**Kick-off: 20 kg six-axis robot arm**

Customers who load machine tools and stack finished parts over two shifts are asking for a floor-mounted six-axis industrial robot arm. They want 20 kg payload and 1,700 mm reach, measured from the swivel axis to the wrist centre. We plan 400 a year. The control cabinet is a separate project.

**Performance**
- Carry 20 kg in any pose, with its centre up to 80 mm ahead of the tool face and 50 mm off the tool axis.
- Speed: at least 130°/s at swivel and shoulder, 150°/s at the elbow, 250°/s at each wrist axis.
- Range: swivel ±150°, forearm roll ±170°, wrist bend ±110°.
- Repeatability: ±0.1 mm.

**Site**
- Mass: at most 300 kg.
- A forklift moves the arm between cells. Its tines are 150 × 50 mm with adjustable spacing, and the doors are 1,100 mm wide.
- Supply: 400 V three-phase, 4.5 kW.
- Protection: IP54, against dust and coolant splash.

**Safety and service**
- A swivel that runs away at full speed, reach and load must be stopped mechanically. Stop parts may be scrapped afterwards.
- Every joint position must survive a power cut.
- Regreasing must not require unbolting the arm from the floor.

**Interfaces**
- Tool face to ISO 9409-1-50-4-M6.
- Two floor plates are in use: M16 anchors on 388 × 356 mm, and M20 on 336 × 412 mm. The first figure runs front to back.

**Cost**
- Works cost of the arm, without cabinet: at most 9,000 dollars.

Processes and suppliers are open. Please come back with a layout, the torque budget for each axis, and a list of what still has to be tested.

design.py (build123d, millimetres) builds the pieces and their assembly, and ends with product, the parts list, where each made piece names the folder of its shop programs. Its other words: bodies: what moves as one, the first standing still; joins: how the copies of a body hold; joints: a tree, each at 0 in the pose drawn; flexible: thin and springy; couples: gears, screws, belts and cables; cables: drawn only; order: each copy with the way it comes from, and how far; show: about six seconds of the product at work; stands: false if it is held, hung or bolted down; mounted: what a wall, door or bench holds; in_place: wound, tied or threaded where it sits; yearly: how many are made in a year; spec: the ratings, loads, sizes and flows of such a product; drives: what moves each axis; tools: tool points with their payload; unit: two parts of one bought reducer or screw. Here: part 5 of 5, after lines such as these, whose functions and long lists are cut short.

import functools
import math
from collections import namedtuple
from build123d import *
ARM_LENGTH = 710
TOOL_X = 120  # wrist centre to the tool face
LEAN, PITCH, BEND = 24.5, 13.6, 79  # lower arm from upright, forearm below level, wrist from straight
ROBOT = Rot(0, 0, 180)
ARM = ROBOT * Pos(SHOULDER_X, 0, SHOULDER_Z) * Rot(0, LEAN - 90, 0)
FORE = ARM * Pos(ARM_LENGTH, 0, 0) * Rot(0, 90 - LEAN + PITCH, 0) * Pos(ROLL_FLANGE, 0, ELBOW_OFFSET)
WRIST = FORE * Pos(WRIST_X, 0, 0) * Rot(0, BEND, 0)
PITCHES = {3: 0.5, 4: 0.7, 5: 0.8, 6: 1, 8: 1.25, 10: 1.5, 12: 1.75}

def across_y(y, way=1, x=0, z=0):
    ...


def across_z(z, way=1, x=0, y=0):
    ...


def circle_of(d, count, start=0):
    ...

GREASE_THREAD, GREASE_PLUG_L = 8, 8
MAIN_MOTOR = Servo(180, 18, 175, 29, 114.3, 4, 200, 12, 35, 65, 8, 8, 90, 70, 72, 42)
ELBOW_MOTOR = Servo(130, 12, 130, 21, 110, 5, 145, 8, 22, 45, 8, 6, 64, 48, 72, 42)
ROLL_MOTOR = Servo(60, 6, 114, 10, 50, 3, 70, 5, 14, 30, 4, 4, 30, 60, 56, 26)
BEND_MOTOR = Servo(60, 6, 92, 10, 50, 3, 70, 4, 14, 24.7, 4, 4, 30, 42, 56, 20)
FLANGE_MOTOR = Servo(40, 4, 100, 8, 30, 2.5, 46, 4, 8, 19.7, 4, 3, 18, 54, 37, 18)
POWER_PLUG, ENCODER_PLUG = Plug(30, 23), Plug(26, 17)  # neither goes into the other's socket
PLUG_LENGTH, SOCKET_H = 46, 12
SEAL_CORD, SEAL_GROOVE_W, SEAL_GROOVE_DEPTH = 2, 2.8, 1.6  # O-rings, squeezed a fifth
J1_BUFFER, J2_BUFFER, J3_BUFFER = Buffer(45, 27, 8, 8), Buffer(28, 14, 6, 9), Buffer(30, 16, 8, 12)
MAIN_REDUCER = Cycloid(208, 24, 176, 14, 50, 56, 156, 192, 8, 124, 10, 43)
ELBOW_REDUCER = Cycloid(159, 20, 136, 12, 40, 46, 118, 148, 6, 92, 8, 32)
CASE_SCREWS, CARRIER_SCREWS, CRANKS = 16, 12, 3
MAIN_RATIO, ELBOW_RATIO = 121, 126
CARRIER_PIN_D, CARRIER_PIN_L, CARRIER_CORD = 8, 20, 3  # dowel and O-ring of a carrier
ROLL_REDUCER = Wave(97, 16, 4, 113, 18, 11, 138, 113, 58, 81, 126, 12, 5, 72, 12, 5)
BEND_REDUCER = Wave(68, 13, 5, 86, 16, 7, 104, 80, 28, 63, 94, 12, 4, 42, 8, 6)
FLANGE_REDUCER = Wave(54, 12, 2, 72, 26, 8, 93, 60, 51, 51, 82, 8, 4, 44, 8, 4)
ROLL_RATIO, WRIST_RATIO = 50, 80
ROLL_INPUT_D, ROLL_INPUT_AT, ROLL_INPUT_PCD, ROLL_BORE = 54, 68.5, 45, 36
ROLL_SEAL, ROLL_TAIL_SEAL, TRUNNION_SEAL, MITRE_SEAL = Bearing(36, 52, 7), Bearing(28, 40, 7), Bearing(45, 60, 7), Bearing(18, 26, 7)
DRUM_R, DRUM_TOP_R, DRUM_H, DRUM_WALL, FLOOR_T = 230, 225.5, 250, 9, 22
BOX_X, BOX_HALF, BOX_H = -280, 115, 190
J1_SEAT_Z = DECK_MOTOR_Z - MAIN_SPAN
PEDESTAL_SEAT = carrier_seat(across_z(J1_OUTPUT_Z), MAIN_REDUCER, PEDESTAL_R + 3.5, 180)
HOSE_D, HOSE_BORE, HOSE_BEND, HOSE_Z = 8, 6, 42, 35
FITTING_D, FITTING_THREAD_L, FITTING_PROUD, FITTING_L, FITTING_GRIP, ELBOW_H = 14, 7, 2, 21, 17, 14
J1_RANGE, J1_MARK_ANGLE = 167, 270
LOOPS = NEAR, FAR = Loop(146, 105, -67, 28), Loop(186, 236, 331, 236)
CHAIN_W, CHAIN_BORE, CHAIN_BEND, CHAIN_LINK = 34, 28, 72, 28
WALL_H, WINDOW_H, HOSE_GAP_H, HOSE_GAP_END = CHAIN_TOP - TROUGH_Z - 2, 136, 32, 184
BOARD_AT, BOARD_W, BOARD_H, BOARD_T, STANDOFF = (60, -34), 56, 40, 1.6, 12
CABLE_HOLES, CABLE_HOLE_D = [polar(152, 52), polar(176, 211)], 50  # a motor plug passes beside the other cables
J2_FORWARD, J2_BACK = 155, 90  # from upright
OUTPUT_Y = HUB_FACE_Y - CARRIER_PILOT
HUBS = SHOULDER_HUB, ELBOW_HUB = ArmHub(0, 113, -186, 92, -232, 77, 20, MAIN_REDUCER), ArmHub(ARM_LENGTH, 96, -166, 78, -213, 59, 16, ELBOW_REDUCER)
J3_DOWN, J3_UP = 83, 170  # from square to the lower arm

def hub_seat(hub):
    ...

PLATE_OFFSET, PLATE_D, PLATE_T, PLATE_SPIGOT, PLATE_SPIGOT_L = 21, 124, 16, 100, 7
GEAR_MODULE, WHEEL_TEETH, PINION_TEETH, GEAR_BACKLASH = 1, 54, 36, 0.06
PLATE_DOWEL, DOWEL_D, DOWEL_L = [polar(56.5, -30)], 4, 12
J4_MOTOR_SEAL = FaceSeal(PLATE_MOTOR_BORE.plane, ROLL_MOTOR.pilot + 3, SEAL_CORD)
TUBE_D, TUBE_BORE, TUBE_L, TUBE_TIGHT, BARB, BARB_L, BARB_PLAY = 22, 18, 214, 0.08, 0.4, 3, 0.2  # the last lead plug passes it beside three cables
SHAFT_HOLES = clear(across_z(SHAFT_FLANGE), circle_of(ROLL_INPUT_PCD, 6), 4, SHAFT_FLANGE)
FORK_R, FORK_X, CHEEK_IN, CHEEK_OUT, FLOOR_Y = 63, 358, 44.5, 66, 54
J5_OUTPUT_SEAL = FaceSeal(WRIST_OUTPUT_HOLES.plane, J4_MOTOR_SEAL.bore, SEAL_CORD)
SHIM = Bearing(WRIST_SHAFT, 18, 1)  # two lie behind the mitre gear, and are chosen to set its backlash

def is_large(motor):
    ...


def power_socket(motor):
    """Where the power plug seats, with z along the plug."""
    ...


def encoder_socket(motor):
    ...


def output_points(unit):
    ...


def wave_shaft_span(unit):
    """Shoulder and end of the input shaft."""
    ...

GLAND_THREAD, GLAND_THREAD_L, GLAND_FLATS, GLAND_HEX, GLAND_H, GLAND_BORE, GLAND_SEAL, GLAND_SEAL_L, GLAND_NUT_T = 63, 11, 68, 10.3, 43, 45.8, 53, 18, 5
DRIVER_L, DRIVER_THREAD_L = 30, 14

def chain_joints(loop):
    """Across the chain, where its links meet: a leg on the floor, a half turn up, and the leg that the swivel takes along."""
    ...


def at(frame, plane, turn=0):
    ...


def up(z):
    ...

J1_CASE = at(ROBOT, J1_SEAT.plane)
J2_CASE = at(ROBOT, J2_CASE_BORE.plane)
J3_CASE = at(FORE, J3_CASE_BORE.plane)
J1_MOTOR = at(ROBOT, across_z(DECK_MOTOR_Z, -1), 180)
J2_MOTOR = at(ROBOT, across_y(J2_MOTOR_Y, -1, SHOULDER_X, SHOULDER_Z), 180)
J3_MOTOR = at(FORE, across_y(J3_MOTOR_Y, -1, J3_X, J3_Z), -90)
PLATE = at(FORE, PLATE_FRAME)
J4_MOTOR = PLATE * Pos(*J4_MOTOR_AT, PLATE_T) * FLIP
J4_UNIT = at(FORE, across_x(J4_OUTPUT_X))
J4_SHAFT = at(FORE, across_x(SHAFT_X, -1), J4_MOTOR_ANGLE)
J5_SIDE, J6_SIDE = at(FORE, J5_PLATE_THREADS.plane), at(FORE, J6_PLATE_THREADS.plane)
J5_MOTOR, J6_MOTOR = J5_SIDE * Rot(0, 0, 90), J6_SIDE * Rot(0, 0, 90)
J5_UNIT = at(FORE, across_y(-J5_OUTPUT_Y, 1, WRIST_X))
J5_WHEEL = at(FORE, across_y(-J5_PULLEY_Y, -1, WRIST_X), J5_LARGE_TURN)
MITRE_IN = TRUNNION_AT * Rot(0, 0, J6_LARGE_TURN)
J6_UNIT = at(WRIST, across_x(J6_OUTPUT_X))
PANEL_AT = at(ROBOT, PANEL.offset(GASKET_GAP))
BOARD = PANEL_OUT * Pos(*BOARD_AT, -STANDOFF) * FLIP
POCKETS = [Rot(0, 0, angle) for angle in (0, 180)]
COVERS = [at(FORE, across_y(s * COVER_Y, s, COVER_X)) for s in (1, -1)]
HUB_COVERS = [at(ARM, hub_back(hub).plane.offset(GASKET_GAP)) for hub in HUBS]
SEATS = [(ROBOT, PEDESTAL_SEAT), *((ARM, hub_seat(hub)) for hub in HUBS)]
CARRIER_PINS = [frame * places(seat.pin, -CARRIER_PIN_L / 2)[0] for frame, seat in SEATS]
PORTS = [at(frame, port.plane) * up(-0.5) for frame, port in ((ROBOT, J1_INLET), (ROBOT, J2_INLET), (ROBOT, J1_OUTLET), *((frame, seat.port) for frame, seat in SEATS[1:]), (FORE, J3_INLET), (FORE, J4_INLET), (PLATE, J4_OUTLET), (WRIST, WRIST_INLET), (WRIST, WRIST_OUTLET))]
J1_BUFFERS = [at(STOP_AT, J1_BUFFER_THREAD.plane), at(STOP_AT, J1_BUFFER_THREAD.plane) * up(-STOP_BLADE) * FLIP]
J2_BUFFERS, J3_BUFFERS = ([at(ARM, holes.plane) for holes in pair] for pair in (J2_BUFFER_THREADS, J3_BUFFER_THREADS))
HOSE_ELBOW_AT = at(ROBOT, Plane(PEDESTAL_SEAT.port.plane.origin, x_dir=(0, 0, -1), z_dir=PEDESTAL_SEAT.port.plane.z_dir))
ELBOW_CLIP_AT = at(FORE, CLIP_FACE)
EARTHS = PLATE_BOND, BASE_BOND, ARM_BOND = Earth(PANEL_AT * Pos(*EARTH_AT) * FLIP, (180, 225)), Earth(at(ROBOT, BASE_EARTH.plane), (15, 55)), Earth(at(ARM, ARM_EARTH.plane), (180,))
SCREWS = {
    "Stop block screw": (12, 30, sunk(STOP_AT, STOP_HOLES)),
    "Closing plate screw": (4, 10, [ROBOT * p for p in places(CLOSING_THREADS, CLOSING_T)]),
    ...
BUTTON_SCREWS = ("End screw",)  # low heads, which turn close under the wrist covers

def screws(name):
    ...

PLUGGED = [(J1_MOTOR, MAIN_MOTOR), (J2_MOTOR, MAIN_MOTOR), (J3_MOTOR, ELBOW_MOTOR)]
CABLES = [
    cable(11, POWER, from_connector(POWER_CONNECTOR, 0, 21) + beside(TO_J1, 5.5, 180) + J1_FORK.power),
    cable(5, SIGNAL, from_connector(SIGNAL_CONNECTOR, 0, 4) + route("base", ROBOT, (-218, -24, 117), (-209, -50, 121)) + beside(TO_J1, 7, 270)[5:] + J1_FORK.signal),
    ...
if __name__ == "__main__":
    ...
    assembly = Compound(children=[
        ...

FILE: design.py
        *screws("J4 case screw"),  # J4 case screw
        *screws("Roll shaft screw"),  # Roll shaft screw
        *screws("Roll plate screw"),  # Roll plate screw
        *screws("Roll hub screw"),  # Roll hub screw
        *screws("Forearm screw"),  # Forearm screw
        *screws("J5 case screw"),  # J5 case screw
        *screws("J5 output screw"),  # J5 output screw
        *screws("Trunnion screw"),  # Trunnion screw
        *screws("J5 plate screw"),  # J5 plate screw
        *screws("J6 plate screw"),  # J6 plate screw
        *screws("Lead plug screw"),  # Lead plug screw
        *screws("J6 case screw"),  # J6 case screw
        *screws("Tool flange screw"),  # Tool flange screw
        *screws("End screw"),  # End screw
        *screws("J6 pulley screw"),  # J6 pulley screw
        *screws("Cover screw"),  # Cover screw
    ])


# ================================================================ product
YELLOW, BLACK = "#f6b400 paint", "#161618 paint"
DUCTILE, A356, S235, C45, ALLOY, GEAR_STEEL, AL, NBR = "ductile iron", "aluminium A356", "mild steel S235", "steel C45", "alloy steel 42CrMo4", "case-hardening steel 16MnCr5", "aluminium 6061-T6", "rubber NBR"
TROUGH = "Trough floor", "Inner trough wall", "Inner chain shelf", "Middle trough wall", "Outer chain shelf", "Outer trough wall"  # in the order of welding
MADE = {
    "Base": (DUCTILE, BLACK), "Stop block": (ALLOY, "blackened steel"), "Closing plate": (S235, BLACK), "Pocket foot": (S235, BLACK), "Fork pocket": (S235, BLACK),
    "Connector gasket": (NBR, "black rubber"), "Connector plate": (S235, BLACK), "Battery board": ("FR4", "green plastic"),
    **{name: (S235, "zinc steel") for name in TROUGH},
    "Swivel": (DUCTILE, YELLOW), "Hatch cover": (S235, YELLOW), "Hatch gasket": (NBR, "black rubber"), "Stop pin": (ALLOY, "blackened steel"), "Stop sleeve": ("acetal (POM)", "#e6e4dc plastic"),
    "Lower arm": (A356, YELLOW), "Shoulder hub cover": (S235, YELLOW), "Elbow hub cover": (S235, YELLOW),
    "Shoulder hub gasket": (NBR, "black rubber"), "Elbow hub gasket": (NBR, "black rubber"), "Shoulder clamp ring": (S235, "zinc steel"), "Elbow clamp ring": (S235, "zinc steel"),
    "Elbow housing": (A356, YELLOW), "Roll shaft": (C45, "steel"), "Roll wheel": (GEAR_STEEL, "steel"), "Roll pinion": (GEAR_STEEL, "steel"),
    "Roll motor plate": (AL, YELLOW), "Cable tube": ("acetal (POM)", "black plastic"), "End washer": (S235, "zinc steel"), "Roll hub": (C45, YELLOW),
    "Forearm": (A356, YELLOW), "Wrist cover": (A356, YELLOW), "Cover gasket": (NBR, "#e0a400 rubber"), "J5 motor plate": (S235, "zinc steel"), "J6 motor plate": (S235, "zinc steel"),
    "J5 motor pulley": (AL, "aluminium"), "J5 reducer pulley": (AL, "aluminium"), "J6 motor pulley": (AL, "aluminium"), "J6 shaft pulley": (AL, "aluminium"),
    "Pulley cap": (S235, "zinc steel"), "Large pulley cap": (S235, "zinc steel"), "Small pulley cap": (S235, "zinc steel"),
    "Trunnion": (C45, "steel"), "Mitre shaft": (C45, "steel"), "Wrist housing": (A356, YELLOW), "Tool flange": (C45, "blackened steel"),
}
PAINTED_SCREWS = ("Forearm screw", "Cover screw", "J5 case screw", "J6 case screw", "Hub cover screw")


def bought(name, material, finish, grams, threads=()):
    return {"bought": name, "material": material, "finish": finish, "grams": grams, **({"threads": list(threads)} if threads else {})}


def threads_in(plane, points, d, depth, male=False, pitch=None):
    return [{"male": male, "d": d, "pitch": pitch or PITCHES[d], "from": list(plane.from_local_coords((x, y, 0))), "to": list(plane.from_local_coords((x, y, -depth)))} for x, y in points]


def motor_pieces(prefix, motor, name, grams, finish=BLACK):
    sockets = [threads_in(plane(motor), [(0, 0)], plug.thread, SOCKET_H, pitch=1) if is_large(motor) else () for plane, plug in ((power_socket, POWER_PLUG), (encoder_socket, ENCODER_PLUG))]
    frame, stator, rotor, brake, encoder = (round(share * grams) for share in ((0.24, 0.36, 0.23, 0.14, 0.03) if is_large(motor) else (0.26, 0.29, 0.2, 0.18, 0.07)))
    return {
        f"{prefix} motor frame": bought(name, "aluminium", finish, frame, sockets[0]),
        f"{prefix} motor stator": bought(name, "electrical steel and copper", "copper", stator),
        f"{prefix} motor rotor": bought(name, "steel", "steel", rotor, threads_in(across_z(motor.shaft_l), [(0, 0)], motor.end_screw, 2.6 * motor.end_screw)),
        f"{prefix} motor brake": bought(name, "steel", "blackened steel", brake),
        f"{prefix} motor encoder": bought(name, "aluminium", "#2b2c2e paint", encoder, sockets[1]),
    }


def cycloid_pieces(prefix, unit, name, grams):
    threads = threads_in(across_z(unit.output_z), circle_of(unit.output_pcd, CARRIER_SCREWS, 15), unit.output_screw, 2 * unit.output_screw)
    return {
        f"{prefix} reducer case": bought(name, "alloy steel", "grey steel", round(0.27 * grams)),
        f"{prefix} reducer bearing": bought(name, "bearing steel", "steel", round(0.035 * grams)),
        f"{prefix} reducer seal": bought(name, "rubber", "black rubber", round(0.004 * grams)),
        f"{prefix} reducer carrier": bought(name, "alloy steel", "steel", round(0.39 * grams), threads),
        f"{prefix} reducer disc": bought(name, "bearing steel", "blackened steel", round(0.08 * grams)),
        f"{prefix} reducer crankshaft": bought(name, "alloy steel", "steel", round(0.025 * grams)),
        f"{prefix} input gear": bought(name, "alloy steel", "steel", round(0.05 * grams)),
    }


def wave_pieces(prefix, unit, name, grams, finish="grey steel"):
    if unit is ROLL_REDUCER:
        threads = threads_in(across_z(-ROLL_INPUT_AT, -1), SHAFT_HOLES.points, 4, 8)
    else:
        threads = threads_in(across_z(wave_shaft_span(unit)[1], -1), [(0, 0)], 4, 10)
    return {
        f"{prefix} reducer housing": bought(name, "alloy steel", finish, round(0.62 * grams)),
        f"{prefix} reducer output": bought(name, "bearing steel", "steel", round(0.24 * grams), threads_in(Plane.XY, output_points(unit), unit.output_screw, 10)),
        f"{prefix} wave generator": bought(name, "alloy steel", "steel", round(0.14 * grams), threads),
    }


def bearing_pieces(prefix, name, grams):
    return {f"{prefix} bearing inner ring": bought(name, "bearing steel", "steel", round(0.35 * grams)), f"{prefix} bearing outer ring": bought(name, "bearing steel", "steel", round(0.65 * grams))}


def buffer_piece(size, grams):
    return bought(f"stop buffer {size.d} x {size.h}, solid polyurethane on a steel plate with an M{size.thread} stud", "steel and polyurethane", "#8a6a4a plastic", grams, threads_in(Plane.XY, [(0, 0)], size.thread, size.stud, True))


def plug_piece(size, what, grams):
    return bought(f"keyed circular M{size.thread} {what}, with coupling nut", "aluminium", "#3d4035 paint", grams, threads_in(Plane.XY, [(0, 0)], size.thread, SOCKET_H - 2, True, 1))


def gland_pieces(prefix, cables):
    name = f"brass cable gland M{GLAND_THREAD} x 1.5 with sealing ring and split NBR insert for {cables} cables, IP68"
    return {f"{prefix} gland": bought(name, "brass", "nickel", 535, threads_in(Plane.XY, [(0, 0)], GLAND_THREAD, GLAND_THREAD_L, True, 1.5)), f"{prefix} gland insert": bought(name, NBR, "black rubber", 46)}


def chain_pieces(prefix, loop):
    links = len(chain_joints(loop)) - 1
    name = f"circular cable chain, {CHAIN_BORE} x {CHAIN_BORE} inside, {links} snap-open links of {CHAIN_LINK}, bend radius {CHAIN_BEND}, for a lane of radius {loop.r}, with end brackets and driver pin"
    return {f"{prefix} cable chain": bought(name, "PA6-GF30", "black plastic", 14 * links), f"{prefix} chain driver": bought(name, "aluminium", "aluminium", 32, threads_in(Plane.XY, [(0, 0)], 6, DRIVER_THREAD_L))}


def fitting_piece(kind, grams):
    return bought(f"push-in {kind}, taper thread M{GREASE_THREAD} with sealant, for {HOSE_D} mm tube, 10 bar", "brass", "nickel", grams, threads_in(Plane.XY, [(0, 0)], GREASE_THREAD, FITTING_THREAD_L, True))


def o_ring(bore, cord=SEAL_CORD):
    return {"bought": f"ORING {round(bore)}x{cord}", "material": NBR}


def shaft_seal(size, grams, rubber="NBR"):
    return bought(f"rotary shaft seal {size.bore} x {size.od} x {size.width}, type A, {rubber.lower()}", f"rubber {rubber}", "black rubber", grams)


def named(piece, *numbers):
    return [f"{piece}-{n}" for n in numbers or (1,)]


def ones(*pieces):
    return [f"{piece}-1" for piece in pieces]


def all_screws(*names):
    return [copy for name in names for copy in named(name, *range(1, len(SCREWS[name][2]) + 1))]


def motor_case(prefix, n=1):
    return [f"{prefix} motor {part}-{n}" for part in ("frame", "stator", "brake", "encoder")]


def reducer_case(prefix, n=1):
    return [f"{prefix} reducer case-{n}", f"{prefix} reducer seal-{n}", *named(f"{prefix} reducer bearing", 2 * n - 1, 2 * n)]


def reducer_carrier(prefix, n=1):
    return [f"{prefix} reducer carrier-{n}", *named(f"{prefix} reducer disc", 2 * n - 1, 2 * n), *named(f"{prefix} reducer crankshaft", 3 * n - 2, 3 * n - 1, 3 * n)]


def point(frame, x=0, y=0, z=0):
    return [round(v, 3) for v in (frame * Pos(x, y, z)).position]


def way(frame, x=0, y=0, z=1):
    return [round(v, 5) for v in (frame * Pos(x, y, z)).position - frame.position]


def hinge(name, on_body, moves, frame, limits=None):
    return {"name": name, "type": "hinge", "on": on_body, "moves": moves, "at": point(frame), "axis": way(frame), **({"range": [round(v, 1) for v in limits]} if limits else {})}


def put(copies, frame=None, travel=60, side=1):
    """A step of assembly; the copies come along the frame's z."""
    copies = [copies] if isinstance(copies, str) else copies
    return {"put": copies} if frame is None else {"put": copies, "from": way(frame, z=side), "travel": travel}


def through_mouth(copy, *moves):
    """A step through the opening of the connector box; the moves lead to it from the copy's place."""
    return {"put": [copy], "path": [point(ROBOT, *move) for move in (*moves, (BOX_X / 2, 0, 0))]}


def screw_in(name, *numbers, past=0):
    _, length, where = SCREWS[name]
    return put(named(name, *numbers) if numbers else all_screws(name), where[numbers[0] - 1 if numbers else 0], length + past + 5)


def screw_motor(joint, motor):
    return screw_in(f"{joint} motor screw", past=motor.length + motor.cap_h)


def group(name, *steps):
    return {"group": name, "steps": list(steps)}


def motor_steps(prefix, n=1):
    return put([*motor_case(prefix, n), f"{prefix} motor rotor-{n}"])


def main_drive(joint, prefix, n, case, motor, gear_screw):
    """Groups for a cycloidal joint: the reducer with its O-ring, and the motor with its input gear."""
    return [
        group(f"{joint} reducer", put([*reducer_case(prefix, n), *reducer_carrier(prefix, n)]), put(f"{prefix} case O-ring-{n}", case, 40, -1)),
        group(f"{joint} motor", motor_steps(prefix, n), put(f"{prefix} motor O-ring-{n}", motor, 80), put(f"{prefix} input gear-{n}", motor, 80), screw_in(gear_screw, n)),
    ]


def wave_unit(prefix):
    return ones(f"{prefix} reducer housing", f"{prefix} reducer output", f"{prefix} wave generator")


def rings(prefix, n=1):
    return [f"{prefix} bearing inner ring-{n}", f"{prefix} bearing outer ring-{n}"]


def plugs_in(n):
    frame, motor = PLUGGED[n - 1]
    return [put(f"Motor plug-{n}", at(frame, power_socket(motor)), 15), put(f"Encoder plug-{n}", at(frame, encoder_socket(motor)), 15)]


def earth_steps(n, *numbers):
    """The toothed washer and the ring terminals of an earth point."""
    return [put(copy, EARTHS[n - 1].place, 10) for copy in (f"Toothed washer-{n}", *named("Ring terminal", *numbers))]


def carrier_seat_steps(n, prefix, copy):
    frame, seat = SEATS[n - 1]
    return [put(f"Carrier pin-{n}", CARRIER_PINS[n - 1], 20), put([f"{prefix} carrier inner O-ring-{copy}", f"{prefix} carrier O-ring-{copy}"], at(frame, seat.seal.plane), 20), *grease_plugs(n + 2)]


def hub_cover_steps(n, prefix):
    cover = HUB_COVERS[n - 1]
    return [
        group(f"{prefix} cover", put(f"{prefix} hub cover-1"), put(ones(f"{prefix} gland", f"{prefix} gland insert"), cover, 15), put(f"Gland nut-{n}", cover, 15, -1)),
        put(f"{prefix} hub gasket-1", cover, 15), put(f"@{prefix} cover", cover, 20),
    ]


def grease_plugs(*numbers):
    return [put(f"Grease plug-{n}", PORTS[n - 1], 12) for n in numbers]


J3_POSE = LEAN - PITCH  # forearm above square to the lower arm
J4_GEARS = WHEEL_TEETH / PINION_TEETH
J2_AXIS, J3_AXIS = at(ARM, across_y(OUTPUT_Y)), at(ARM, across_y(OUTPUT_Y, 1, ARM_LENGTH))
SERVO = "AC servo motor {} frame, {}, {} N m, with 24 V brake {} N m and 23-bit multi-turn absolute encoder"
SEALED_SERVO = SERVO + ", shaft with oil seal"  # the shafts of J1 to J4 stand in grease

product = {
    "name": "Six-axis industrial robot arm",
    "yearly": 400,
    "pieces": {
        **{name: {"folder": name.lower().replace(" ", "_"), "material": material, "finish": finish} for name, (material, finish) in MADE.items()},
        **{name: {"bought": f"ISO{7380 if name in BUTTON_SCREWS else 4762} M{d}x{length}", "finish": YELLOW if name in PAINTED_SCREWS else "blackened steel"} for name, (d, length, _) in SCREWS.items()},
        **motor_pieces("Main", MAIN_MOTOR, SEALED_SERVO.format(180, "3 kW, 400 V", 14.3, 24), 17000),
        **motor_pieces("J3", ELBOW_MOTOR, SEALED_SERVO.format(130, "1.5 kW, 400 V", 4.8, 9), 7500),
        **motor_pieces("J4", ROLL_MOTOR, SEALED_SERVO.format(60, "600 W, 400 V", 1.9, 2.2), 2000, "aluminium"),
        **motor_pieces("J5", BEND_MOTOR, SERVO.format(60, "400 W, 400 V", 1.27, 1.5), 1500, "aluminium"),
        **motor_pieces("J6", FLANGE_MOTOR, SERVO.format(40, "300 W at 6000 rpm, 400 V", 0.48, 0.6), 800, "aluminium"),
        **cycloid_pieces("Main", MAIN_REDUCER, f"cycloidal reducer, size 100, {MAIN_RATIO} to 1, 1000 N m, with blind crank bores and angular contact main bearings for a moment of 2700 N m", 13000),
        **cycloid_pieces("J3", ELBOW_REDUCER, f"cycloidal reducer, size 42, {ELBOW_RATIO} to 1, 412 N m, with blind crank bores and angular contact main bearings", 6300),
        **wave_pieces("J4", ROLL_REDUCER, f"strain wave reducer, hollow unit 32, {ROLL_RATIO} to 1, 76 N m, bore 36, with crossed roller bearing", 3900),
        **wave_pieces("J5", BEND_REDUCER, f"strain wave reducer, flat unit 25, {WRIST_RATIO} to 1, 44 N m, with crossed roller bearing", 1200),
        **wave_pieces("J6", FLANGE_REDUCER, f"strain wave reducer, shaft input unit 20, {WRIST_RATIO} to 1, 34 N m, with crossed roller bearing", 1100, YELLOW),
        **bearing_pieces("Roll", "sealed ball bearing 6806-2RS C3, 30 x 42 x 7", 26),
        **bearing_pieces("Trunnion", "sealed ball bearing 6809-2RS C3, 45 x 58 x 7", 40),
        "Mitre bearing inner ring": {"bought": "BEARING 6902"},  # ordered sealed and with C3 play, as 6902-2RS C3
        "Mitre bearing outer ring": {"bought": "BEARING 6902"},
        "Mitre gear": bought("mitre gear, module 2, 20 teeth, hardened and ground, bore 12 with keyway", "alloy steel", "steel", 70),
        "J5 belt": {**bought("timing belt 360-5M, 5 mm pitch, 9 wide, endless", "rubber", "black rubber", 11), "flexible": True},
        "J6 belt": {**bought("timing belt 445-5M, 5 mm pitch, 9 wide, endless", "rubber", "black rubber", 14), "flexible": True},
        "Key": bought("parallel key DIN6885 A 4 x 4 x 10, steel C45", "steel C45", "steel", 1.2),
        "Dowel": {"bought": f"ISO2338 {DOWEL_D}x{DOWEL_L}"},
        "Carrier pin": bought(f"hardened and ground diamond dowel pin {CARRIER_PIN_D} m6 x {CARRIER_PIN_L}, steel", "steel", "steel", 6.5),
        "Main case O-ring": o_ring(MAIN_REDUCER.pilot - 3),
        "J3 case O-ring": o_ring(ELBOW_REDUCER.pilot - 3),
        "Main carrier O-ring": o_ring(PEDESTAL_SEAT.seal.bore, CARRIER_CORD),
        "J3 carrier O-ring": o_ring(hub_seat(ELBOW_HUB).seal.bore, CARRIER_CORD),
        "Main carrier inner O-ring": o_ring(PEDESTAL_SEAT.inner_seal.bore, CARRIER_CORD),
        "J3 carrier inner O-ring": o_ring(hub_seat(ELBOW_HUB).inner_seal.bore, CARRIER_CORD),
        "Main motor O-ring": o_ring(MAIN_MOTOR.pilot),
        "J3 motor O-ring": o_ring(ELBOW_MOTOR.pilot),
        "J4 motor O-ring": o_ring(J4_MOTOR_SEAL.bore),
        "Roll plate O-ring": o_ring(PLATE_SPIGOT),
        "J5 output O-ring": o_ring(J5_OUTPUT_SEAL.bore),
        "J6 case O-ring": o_ring(FLANGE_REDUCER.rear_d),
        "Roll shaft seal": shaft_seal(ROLL_SEAL, 17),
        "Roll tail seal": shaft_seal(ROLL_TAIL_SEAL, 9.9),
        "Trunnion seal": shaft_seal(TRUNNION_SEAL, 19),
        "Mitre shaft seal": shaft_seal(MITRE_SEAL, 4, "FKM"),  # 4800 rpm, 4.5 m/s
        "Mitre shim": bought(f"shim ring {SHIM.bore} x {SHIM.od} x {SHIM.width}, steel, DIN 988", "steel", "steel", 1.1),
        "Swivel V-ring": bought("V-ring lip seal V-450L, NBR, for seats of 440 to 475", NBR, "black rubber", 60),
        "Grease plug": {"bought": f"ISO4026 M{GREASE_THREAD}x{GREASE_PLUG_L}", "finish": YELLOW},  # set with thread sealant
        "Motor plug": plug_piece(POWER_PLUG, "power plug, 500 V, 23 A", 90),
        "Encoder plug": plug_piece(ENCODER_PLUG, "signal plug, 60 V, 3 A", 60),
        "Motor lead plug": bought("keyed latching plug and socket for motor and brake, 6 pins, 500 V, 7 A", "PBT", "black plastic", 8),
        "Encoder lead plug": bought("keyed latching signal plug and socket, 7 pins, 60 V, 1 A", "PBT", "grey plastic", 5),
        "Swivel buffer": buffer_piece(J1_BUFFER, 80),
        "Stop buffer": buffer_piece(J2_BUFFER, 14),
        "Elbow buffer": buffer_piece(J3_BUFFER, 28),
        **chain_pieces("Inner", NEAR),
        **chain_pieces("Outer", FAR),
        "Grease hose elbow": fitting_piece("swivel elbow", 34),
        "Grease hose fitting": fitting_piece("straight fitting with inside hexagon", 19),
        "Grease hose": {**bought(f"oil-resistant polyamide hose {HOSE_D} x {HOSE_BORE}, 265 long", "PA12", "black plastic", 6), "flexible": True},
        "Motor cable bush": bought(f"split NBR sealing insert for a {CABLE_HOLE_D} mm hole, pierced for 4 cables", NBR, "black rubber", 48),
        "Arm cable bush": bought(f"split NBR sealing insert for a {CABLE_HOLE_D} mm hole, pierced for 9 cables", NBR, "black rubber", 48),
        "Tube cable bush": bought(f"split NBR sealing insert for an {TUBE_BORE} mm hole, pierced for 4 cables", NBR, "black rubber", 2.2),
        "Forearm cable foam": bought("split foam cable plug 83 x 30, pierced for 4 cables", "foam", "dark grey rubber", 15),
        "Floor clip": bought("rubber-lined P-clip DIN 3016, 22 x 15, for M6", "steel and rubber", "zinc steel", 16),
        "Elbow clip": bought("rubber-lined P-clip DIN 3016, 28 x 15, for M6", "steel and rubber", "zinc steel", 19),
        **gland_pieces("Shoulder", 9),
        **gland_pieces("Elbow", 8),
        "Gland nut": bought(f"brass lock nut M{GLAND_THREAD} x 1.5", "brass", "nickel", 37, threads_in(across_z(GLAND_NUT_T), [(0, 0)], GLAND_THREAD, GLAND_NUT_T, pitch=1.5)),
        "Power connector": bought("heavy rectangular connector, size 16B bulkhead housing with two levers, 40 pins, 500 V, 16 A", "aluminium", "grey paint", 260),
        "Signal connector": bought("heavy rectangular connector, size 10B bulkhead housing with two levers, 42 pins, 250 V, 10 A", "aluminium", "grey paint", 200),
        "Encoder battery": bought("encoder backup battery in a case with lid, 3.6 V 7.8 Ah primary cells", "ABS", "black plastic", 95),
        "Standoff": {"bought": f"STANDOFF M3x{STANDOFF}"},
        "Earth nut": {"bought": "ISO4032 M6"},
        "Bonded seal": bought("bonded seal M6, steel ring with NBR lip", "steel", "zinc steel", 0.4),
        "Toothed washer": bought("toothed lock washer DIN 6798 A 6.4", "spring steel", "zinc steel", 0.4),
        "Ring terminal": bought("insulated crimp ring terminal for M6 and 4 mm2", "copper", "tin", 2),
    },
    "bodies": {
        "base": ones("Base"),
        "swivel": [*ones("Swivel", "Stop pin", "Stop sleeve", "Motor cable bush", "Arm cable bush", "Inner chain driver", "Outer chain driver", "Hatch cover", "Hatch gasket"), *named("Bonded seal", 1, 2), *reducer_case("Main", 1), *reducer_case("Main", 2), *motor_case("Main", 1), *motor_case("Main", 2), *named("Main case O-ring", 1, 2), *named("Main motor O-ring", 1, 2), *named("Motor plug", 1, 2), *named("Encoder plug", 1, 2), *named("Grease plug", 1, 2), *all_screws("J1 case screw", "J2 case screw", "J1 motor screw", "J2 motor screw", "Chain driver screw", "Hatch screw")],
        "J1 rotor": ones("Main motor rotor", "Main input gear", "Input gear screw"),
        "J2 rotor": ["Main motor rotor-2", "Main input gear-2", "Input gear screw-2"],
        "lower arm": [
            "Lower arm-1", *[f"{hub} {part}-1" for hub in ("Shoulder", "Elbow") for part in ("hub cover", "hub gasket", "clamp ring", "gland", "gland insert")], *named("Gland nut", 1, 2), *named("Stop buffer", 1, 2), *named("Elbow buffer", 1, 2),
            *reducer_carrier("Main", 2), *reducer_carrier("J3"), *named("Carrier pin", 2, 3), "Main carrier O-ring-2", "J3 carrier O-ring-1", "Main carrier inner O-ring-2", "J3 carrier inner O-ring-1", *named("Grease plug", 4, 5),
            "Toothed washer-3", "Ring terminal-5", "Earth screw-2", *all_screws("J2 carrier screw", "J3 carrier screw", "Hub cover screw"),
        ],
        "elbow": [*ones("Elbow housing", "J3 case O-ring", "J4 reducer housing", "Roll bearing outer ring", "Roll motor plate", "Dowel", "Cable tube", "Tube cable bush", "Elbow clip", "Clip screw", "J3 motor O-ring", "J4 motor O-ring", "Roll plate O-ring", "Roll shaft seal", "Roll tail seal"), *reducer_case("J3"), *motor_case("J3"), *motor_case("J4"), "Motor plug-3", "Encoder plug-3", *named("Grease plug", 6, 7, 8), *all_screws("J3 case screw", "J3 motor screw", "J4 case screw", "J4 motor screw", "Roll plate screw")],
        "J3 rotor": ones("J3 motor rotor", "J3 input gear", "J3 input gear screw"),
        "J4 input": [*ones("J4 wave generator", "Roll shaft", "Roll wheel", "Key", "Roll bearing inner ring"), *all_screws("Roll shaft screw")],
        "J4 rotor": ones("J4 motor rotor", "Roll pinion", "End washer", "End screw"),
        "forearm": [*ones("Forearm", "Forearm cable foam", "Roll hub", "J4 reducer output", "J5 reducer housing", "J5 motor plate", "J6 motor plate", "J5 belt", "J6 belt", "Trunnion", "Trunnion bearing inner ring", "Mitre shaft seal"), "Dowel-2", *named("Motor lead plug", 1, 2), *named("Encoder lead plug", 1, 2), *named("Wrist cover", 1, 2), *named("Cover gasket", 1, 2), *named("Mitre bearing outer ring", 1, 2), *motor_case("J5"), *motor_case("J6"), *all_screws("Roll hub screw", "Forearm screw", "J5 case screw", "Trunnion screw", "J5 plate screw", "J6 plate screw", "J5 motor screw", "J6 motor screw", "Lead plug screw", "Cover screw")],
        "J5 input": [*ones("J5 wave generator", "J5 reducer pulley", "Large pulley cap"), "End screw-6"],
        "J5 rotor": [*ones("J5 motor rotor", "J5 motor pulley", "Pulley cap"), "End screw-4"],
        "wrist": [*ones("Wrist housing", "J5 reducer output", "J6 reducer housing", "Trunnion bearing outer ring", "Trunnion seal", "J5 output O-ring", "J6 case O-ring"), *named("Grease plug", 9, 10), *all_screws("J5 output screw", "J6 case screw")],
        "mitre shaft": [*ones("Mitre shaft", "Mitre gear", "J6 shaft pulley"), *named("Mitre shim", 1, 2), *named("Mitre bearing inner ring", 1, 2), *named("Key", 2, 3), "End washer-2", "Pulley cap-2", *named("End screw", 2, 5)],
        "J6 rotor": ones("J6 motor rotor", "J6 motor pulley", "Small pulley cap", "J6 pulley screw"),
        "J6 input": ["J6 wave generator-1", "Mitre gear-2", "End washer-3", "End screw-3"],
        "flange": [*ones("Tool flange", "J6 reducer output"), *all_screws("Tool flange screw")],
    },
    "joins": [
        *[[f"Fork pocket-{n}", f"Pocket foot-{n}", "weld"] for n in (1, 2)],  # MIG fillets along both sides
        *[[*ones(wall, TROUGH[0]), "weld"] for wall in TROUGH[1::2]],  # TIG stitches along the outside of each wall
        *[[*ones(*pair), "weld"] for pair in zip(TROUGH[2:], TROUGH[1:])],  # TIG stitches along both edges of each shelf
        *[["Grease hose-1", copy, "clamp"] for copy in ones("Grease hose elbow", "Grease hose fitting")],  # in their collets
        *[[copy, "Connector plate-1", "press"] for copy in named("Standoff", 1, 2, 3, 4)],
        *[[copy, "Swivel-1", "press"] for copy in ones("Motor cable bush", "Arm cable bush")],
        ["Tube cable bush-1", "Cable tube-1", "press"],
        ["Forearm cable foam-1", "Forearm-1", "press"],
        ["Swivel V-ring-1", "Base-1", "press"],
        ["Stop pin-1", "Swivel-1", "press"],
        ["Stop sleeve-1", "Stop pin-1", "press"],
        *[[f"Carrier pin-{n}", link, "press"] for n, link in enumerate(ones("Base", "Lower arm", "Lower arm"), 1)],
        ["Roll shaft seal-1", "Elbow housing-1", "press"],
        ["Roll tail seal-1", "Roll motor plate-1", "press"],
        ["Trunnion seal-1", "Wrist housing-1", "press"],
        ["Mitre shaft seal-1", "Trunnion-1", "press"],
        ["Dowel-2", "Roll hub-1", "press"],
        ["Dowel-1", "Elbow housing-1", "press"],
        ["Cable tube-1", "Roll motor plate-1", "snap"],  # its barb snaps through, and its seat is a light press fit too
        ["Roll bearing inner ring-1", "Roll shaft-1", "press"],
        ["Trunnion bearing outer ring-1", "Wrist housing-1", "press"],
        *[[copy, "Mitre shaft-1", "press"] for copy in named("Mitre bearing inner ring", 1, 2)],
    ],
    "joints": [
        hinge("J1", "base", "swivel", ROBOT * up(J1_SEAT_Z), (-J1_RANGE, J1_RANGE)),
        hinge("J2", "swivel", "lower arm", J2_AXIS, (-J2_BACK - LEAN, J2_FORWARD - LEAN)),
        hinge("J3", "lower arm", "elbow", J3_AXIS, (J3_POSE - J3_UP, J3_POSE + J3_DOWN)),
        # J1 to J3 have stops just past their ranges. J4 to J6 have none: the controller limits them.
        hinge("J4", "elbow", "forearm", J4_UNIT, (-170, 170)),
        hinge("J5", "forearm", "wrist", J5_UNIT, (-130 - BEND, 130 - BEND)),
        hinge("J6", "wrist", "flange", J6_UNIT, (-360, 360)),
        hinge("J1 rotor", "swivel", "J1 rotor", J1_MOTOR),
        hinge("J2 rotor", "swivel", "J2 rotor", J2_MOTOR),
        hinge("J3 rotor", "elbow", "J3 rotor", J3_MOTOR),
        hinge("J4 input", "elbow", "J4 input", J4_UNIT * up(-ROLL_REDUCER.length)),
        hinge("J4 rotor", "elbow", "J4 rotor", J4_MOTOR),
        hinge("J5 input", "forearm", "J5 input", J5_WHEEL),
        hinge("J5 rotor", "forearm", "J5 rotor", J5_MOTOR),
        hinge("J6 input", "wrist", "J6 input", J6_UNIT * up(-FLANGE_REDUCER.length)),
        # The mitre shaft's bearings sit in the forearm's trunnion, on the J5 axis; its turn is counted from the wrist
        hinge("mitre shaft", "wrist", "mitre shaft", MITRE_IN * up(CHEEK_IN)),
        hinge("J6 rotor", "forearm", "J6 rotor", J6_MOTOR),
    ],
    "couples": [
        {"follows": "J1 rotor", "drive": "J1", "ratio": MAIN_RATIO, "between": ["Main input gear-1", "Main reducer crankshaft-1"], "unit": True},
        {"follows": "J2 rotor", "drive": "J2", "ratio": -MAIN_RATIO, "between": ["Main input gear-2", "Main reducer crankshaft-4"], "unit": True},
        {"follows": "J3 rotor", "drive": "J3", "ratio": ELBOW_RATIO, "between": ["J3 input gear-1", "J3 reducer crankshaft-1"], "unit": True},
        {"follows": "J4 input", "drive": "J4", "ratio": -ROLL_RATIO, "between": ["J4 wave generator-1", "J4 reducer output-1"], "unit": True},
        {"follows": "J4 rotor", "drive": "J4 input", "ratio": -J4_GEARS, "between": ["Roll pinion-1", "Roll wheel-1"]},
        {"follows": "J5 input", "drive": "J5", "ratio": WRIST_RATIO, "between": ["J5 wave generator-1", "J5 reducer output-1"], "unit": True},
        {"follows": "J5 rotor", "drive": "J5 input", "between": ["J5 motor pulley-1", "J5 reducer pulley-1"], "belt": "J5 belt-1"},
        {"follows": "J6 input", "drive": "J6", "ratio": -WRIST_RATIO, "between": ["J6 wave generator-1", "J6 reducer output-1"], "unit": True},
        {"follows": "mitre shaft", "drive": "J6 input", "ratio": -1, "between": ["Mitre gear-1", "Mitre gear-2"]},
        # This belt follows the mitre shaft's turn against the forearm, so it also takes each turn of J5, which the controller allows for
        {"follows": "J6 rotor", "drive": "mitre shaft", "between": ["J6 motor pulley-1", "J6 shaft pulley-1"], "belt": "J6 belt-1"},
    ],
    "drives": [
        {"joint": "J1", "by": ["Main motor stator-1", "Main motor rotor-1"], "rated": 1000, "peak": 1960, "speed": 150, "brake": True},
        {"joint": "J2", "by": ["Main motor stator-2", "Main motor rotor-2"], "rated": 1000, "peak": 1960, "speed": 150, "brake": True},
        {"joint": "J3", "by": ["J3 motor stator-1", "J3 motor rotor-1"], "rated": 410, "peak": 1030, "speed": 170, "brake": True},
        {"joint": "J4", "by": ["J4 motor stator-1", "J4 motor rotor-1"], "rated": 76, "peak": 216, "speed": 330, "brake": True},
        {"joint": "J5", "by": ["J5 motor stator-1", "J5 motor rotor-1"], "rated": 44, "peak": 96, "speed": 280, "brake": True},
        {"joint": "J6", "by": ["J6 motor stator-1", "J6 motor rotor-1"], "rated": 22, "peak": 66, "speed": 360, "brake": True, "with": "J5"},
    ],
    "tools": [{"on": "Tool flange-1", "at": point(WRIST, TOOL_X), "payload_kg": 20}],

    "cables": CABLES,
    # The harness comes finished and tested. It goes in by the base's mouth and is snapped into its chains. Its plugs then pass one by one, the largest first,
    # through the deck, the glands, the lower arm and the cable tube, and the split inserts close on it. Here the cables have no step
    "order": [
        put("Base-1"),
        *[step for n in (1, 2) for step in (group(f"fork pocket {n}", put(f"Pocket foot-{n}"), put(f"Fork pocket-{n}", ROBOT, 20)), put(f"@fork pocket {n}", POCKETS[n - 1] * Rot(-90, 0, 0), 60))],
        screw_in("Pocket screw", past=DRUM_H),
        group("stop block", put("Stop block-1"), *[put(f"Swivel buffer-{n}", place, 12) for n, place in enumerate(J1_BUFFERS, 1)]), put("@stop block", ROBOT, 80), screw_in("Stop block screw"),
        *carrier_seat_steps(1, "Main", 1), put("Grease hose elbow-1", HOSE_ELBOW_AT, 15), through_mouth("Grease hose fitting-1", (0, 60, 0), (0, 0, 60)),
        group("trough", put(ones(TROUGH[0])), *[put(ones(name), ROBOT, WALL_H + 10) for name in TROUGH[1:]]),
        put("@trough", ROBOT, DRUM_H), screw_in("Trough screw", past=DRUM_H), {"put": ["Grease hose-1"], "in_place": "threaded"}, *earth_steps(2, 3, 4), screw_in("Earth screw", 1, past=DRUM_H),
        *[{"put": ones(f"{prefix} cable chain", f"{prefix} chain driver"), "in_place": "threaded"} for prefix in ("Inner", "Outer")],
        through_mouth("Floor clip-1", (0, 0, 60), (-110, -85, 0)), through_mouth("Floor clip-2", (0, 0, 60), (-60, 90, 0)), screw_in("Chain screw", past=DRUM_H), put("Swivel V-ring-1", ROBOT, 15),
        *main_drive("J1", "Main", 1, J1_CASE, J1_MOTOR, "Input gear screw"),
        *main_drive("J2", "Main", 2, J2_CASE, J2_MOTOR, "Input gear screw"),
        *main_drive("J3", "J3", 1, J3_CASE, J3_MOTOR, "J3 input gear screw"),
        group(
            "swivel",
            put("Swivel-1"), put("@J1 reducer", J1_CASE, 60), screw_in("J1 case screw"),
            put("Stop pin-1", J1_CASE, 40), put("Stop sleeve-1", J1_CASE, 40), *grease_plugs(1, 2),
        ),
        put("@swivel", ROBOT, 200), screw_in("J1 carrier screw"), put(named("Bonded seal", 1, 2), ROBOT, 10), screw_in("Chain driver screw"), put("Closing plate-1", J1_CASE, 20), screw_in("Closing plate screw"),
        put(ones("Motor cable bush", "Arm cable bush"), ROBOT, 30), put("Hatch gasket-1", ROBOT, 30), put("Hatch cover-1", ROBOT, 30), screw_in("Hatch screw"),
        put("@J1 motor", ROBOT, 380), screw_motor("J1", MAIN_MOTOR),
        put("@J2 reducer", J2_CASE, 120), screw_in("J2 case screw"),
        put("@J2 motor", J2_MOTOR, 150, -1), screw_motor("J2", MAIN_MOTOR),
        group(
            "lower arm",
            put("Lower arm-1"), *[put(f"{name}-{n}", place, 15) for name, pair in (("Stop buffer", J2_BUFFERS), ("Elbow buffer", J3_BUFFERS)) for n, place in enumerate(pair, 1)],
            *carrier_seat_steps(2, "Main", 2), *carrier_seat_steps(3, "J3", 1),
        ),
        put("@lower arm", J2_CASE, 60), put("Shoulder clamp ring-1", J2_CASE, 90), screw_in("J2 carrier screw"), *earth_steps(3, 5), screw_in("Earth screw", 2),
        group("J4 drive", put(wave_unit("J4")), put("Roll shaft-1", J4_SHAFT, 20), screw_in("Roll shaft screw"), put("Key-1", J4_SHAFT * Rot(0, 90, 0), 10)),
        group("roll plate", put("Roll motor plate-1"), put("Roll tail seal-1", J4_UNIT, 20), put("Cable tube-1", J4_UNIT, 30), put("Roll plate O-ring-1", J4_UNIT, 220), put("J4 motor O-ring-1", PLATE, 10)),
        group("J4 motor", motor_steps("J4"), put("Roll pinion-1", J4_MOTOR, 30), put("End washer-1", J4_MOTOR, 15), screw_in("End screw", 1)),
        group("roll hub", put("Roll hub-1"), put("Dowel-2", J4_UNIT, 15)),
        group(
            "elbow",
            put("Elbow housing-1"), put("@J3 reducer", J3_CASE, 90), screw_in("J3 case screw"), put("@J3 motor", J3_MOTOR, 110, -1), screw_motor("J3", ELBOW_MOTOR),
            put("Roll shaft seal-1", PLATE, 40), put("@J4 drive", J4_UNIT, 200), screw_in("J4 case screw"), put("Roll wheel-1", J4_SHAFT, 30), put(rings("Roll"), J4_SHAFT, 15),
            put("Dowel-1", PLATE, 15), put("@roll plate", PLATE, 220), screw_in("Roll plate screw"),
            put("@J4 motor", PLATE, 50), screw_motor("J4", ROLL_MOTOR), put("@roll hub", J4_UNIT, 15), screw_in("Roll hub screw"), *grease_plugs(6, 7, 8),
        ),
        put("@elbow", J3_MOTOR, 80, -1), put("Elbow clamp ring-1", J2_CASE, 70), screw_in("J3 carrier screw"),
        group("J6 reducer", put(wave_unit("J6")), put("J6 case O-ring-1", J6_UNIT, 60, -1), put("Mitre gear-2", J6_UNIT, 20, -1), put("End washer-3", J6_UNIT, 10, -1), screw_in("End screw", 3), put("Tool flange-1", J6_UNIT, 10), screw_in("Tool flange screw")),
        group("mitre shaft", put("Mitre shaft-1"), put(rings("Mitre", 2), MITRE_IN, 25)),
        group(
            "trunnion",
            put("Trunnion-1"), put("Mitre shaft seal-1", MITRE_IN, 25, -1), put("@mitre shaft", MITRE_IN, 50), put(rings("Mitre", 1), MITRE_IN, 25, -1), *[put(f"Mitre shim-{n}", MITRE_IN, 20, -1) for n in (2, 1)],
            {"put": ["Key-2"], "path": [way(MITRE_IN, 4, 0, 0), way(MITRE_IN, 0, 0, -20)]}, put("Mitre gear-1", MITRE_IN, 20, -1), put("End washer-2", MITRE_IN, 10, -1), screw_in("End screw", 2),
            put("Key-3", MITRE_IN * Rot(0, 90, 0), 10), put("J6 shaft pulley-1", MITRE_IN, 20),
        ),
        group("wrist", put("Wrist housing-1"), put("J5 output O-ring-1", J5_SIDE, 10), *grease_plugs(9, 10)),
        group("J5 motor", motor_steps("J5"), put("J5 motor plate-1", J5_MOTOR, 30), screw_motor("J5", BEND_MOTOR), put("J5 motor pulley-1", J5_MOTOR, 25)),
        group("J6 motor", motor_steps("J6"), put("J6 motor plate-1", J6_MOTOR, 25), screw_motor("J6", FLANGE_MOTOR), put("J6 motor pulley-1", J6_MOTOR, 20)),
        group(
            "forearm",
            put("Forearm-1"), put("Forearm cable foam-1", J4_UNIT, 250, -1), put("@wrist", J4_UNIT, 130), put(wave_unit("J5"), J5_SIDE, 40), screw_in("J5 case screw"), screw_in("J5 output screw"), put(rings("Trunnion"), J6_SIDE, 45), put("Trunnion seal-1", J6_SIDE, 40), put("J5 reducer pulley-1", J5_SIDE, 20),
            put("@J6 reducer", J6_UNIT, 80), screw_in("J6 case screw"), put("@trunnion", J6_SIDE, 70), screw_in("Trunnion screw"),
            put("@J6 motor", J6_SIDE, 130), put("@J5 motor", J5_SIDE, 140), screw_in("J5 plate screw"), screw_in("J6 plate screw"),
            put([*named("Motor lead plug", 1, 2), *named("Encoder lead plug", 1, 2)], J6_SIDE, 20), screw_in("Lead plug screw"), put("J5 belt-1", J5_SIDE, 20), put("J6 belt-1", J6_SIDE, 20),
            put(ones("Pulley cap", "Large pulley cap"), J5_SIDE, 10), screw_in("End screw", 4, 6), put(["Pulley cap-2", "Small pulley cap-1"], J6_SIDE, 10), screw_in("End screw", 5), screw_in("J6 pulley screw"),
        ),
        put("@forearm", J4_UNIT, 20),
        *[{"put": named("Forearm screw", *range(first, first + 8)), "path": [way(FORE, 30, 0, 0), way(FORE, 0, 0, side * 150)]} for first, side in ((1, 1), (9, -1))],
        *[step for n, cover in enumerate(COVERS, 1) for step in (put(f"Cover gasket-{n}", cover, 30), put(f"Wrist cover-{n}", cover, 30), screw_in("Cover screw", *range(8 * n - 7, 8 * n + 1)))],
        *hub_cover_steps(1, "Shoulder"), *hub_cover_steps(2, "Elbow"), screw_in("Hub cover screw"),
        put("Tube cable bush-1", PLATE, 15), put("Elbow clip-1", ELBOW_CLIP_AT, 15), screw_in("Clip screw"),
        *plugs_in(1), *plugs_in(2), *plugs_in(3),
        group(
            "connector plate",
            put("Connector plate-1"), put(named("Standoff", 1, 2, 3, 4), PANEL_AT, 15), *earth_steps(1, 1, 2), screw_in("Earth stud"), put("Earth nut-1", PANEL_AT, 25),
            put(ones("Power connector", "Signal connector", "Encoder battery"), PANEL_AT, 30), screw_in("Connector screw"), put("Battery board-1", BOARD, 10), screw_in("Board screw"),
        ),
        put("Connector gasket-1", PANEL_AT, 10), put("@connector plate", PANEL_AT, 40), screw_in("Connector plate screw"),
    ],
    "show": [
        {"move": {"J2": 22, "J3": 12, "J5": -34}, "seconds": 1},
        {"move": {"J2": -25, "J3": -5, "J5": 30}, "seconds": 1},
        {"move": {"J1": 90, "J4": 90, "J5": -25, "J6": 180}, "seconds": 1.3},
        {"move": {"J2": 15, "J3": -25, "J4": -100, "J5": -110, "J6": -180}, "seconds": 1.4},
        {"move": {"J1": 0, "J2": 0, "J3": 0, "J4": 0, "J5": 0, "J6": 0}, "seconds": 1.3},
    ],
    "stands": False,
    "mounted": ["Base-1"],
    "spec": {"grams": 250000, "volts": 400, "watts": 4500, "ip": 54, "mates": [["Tool flange-1", "PCD 50"]]},
}
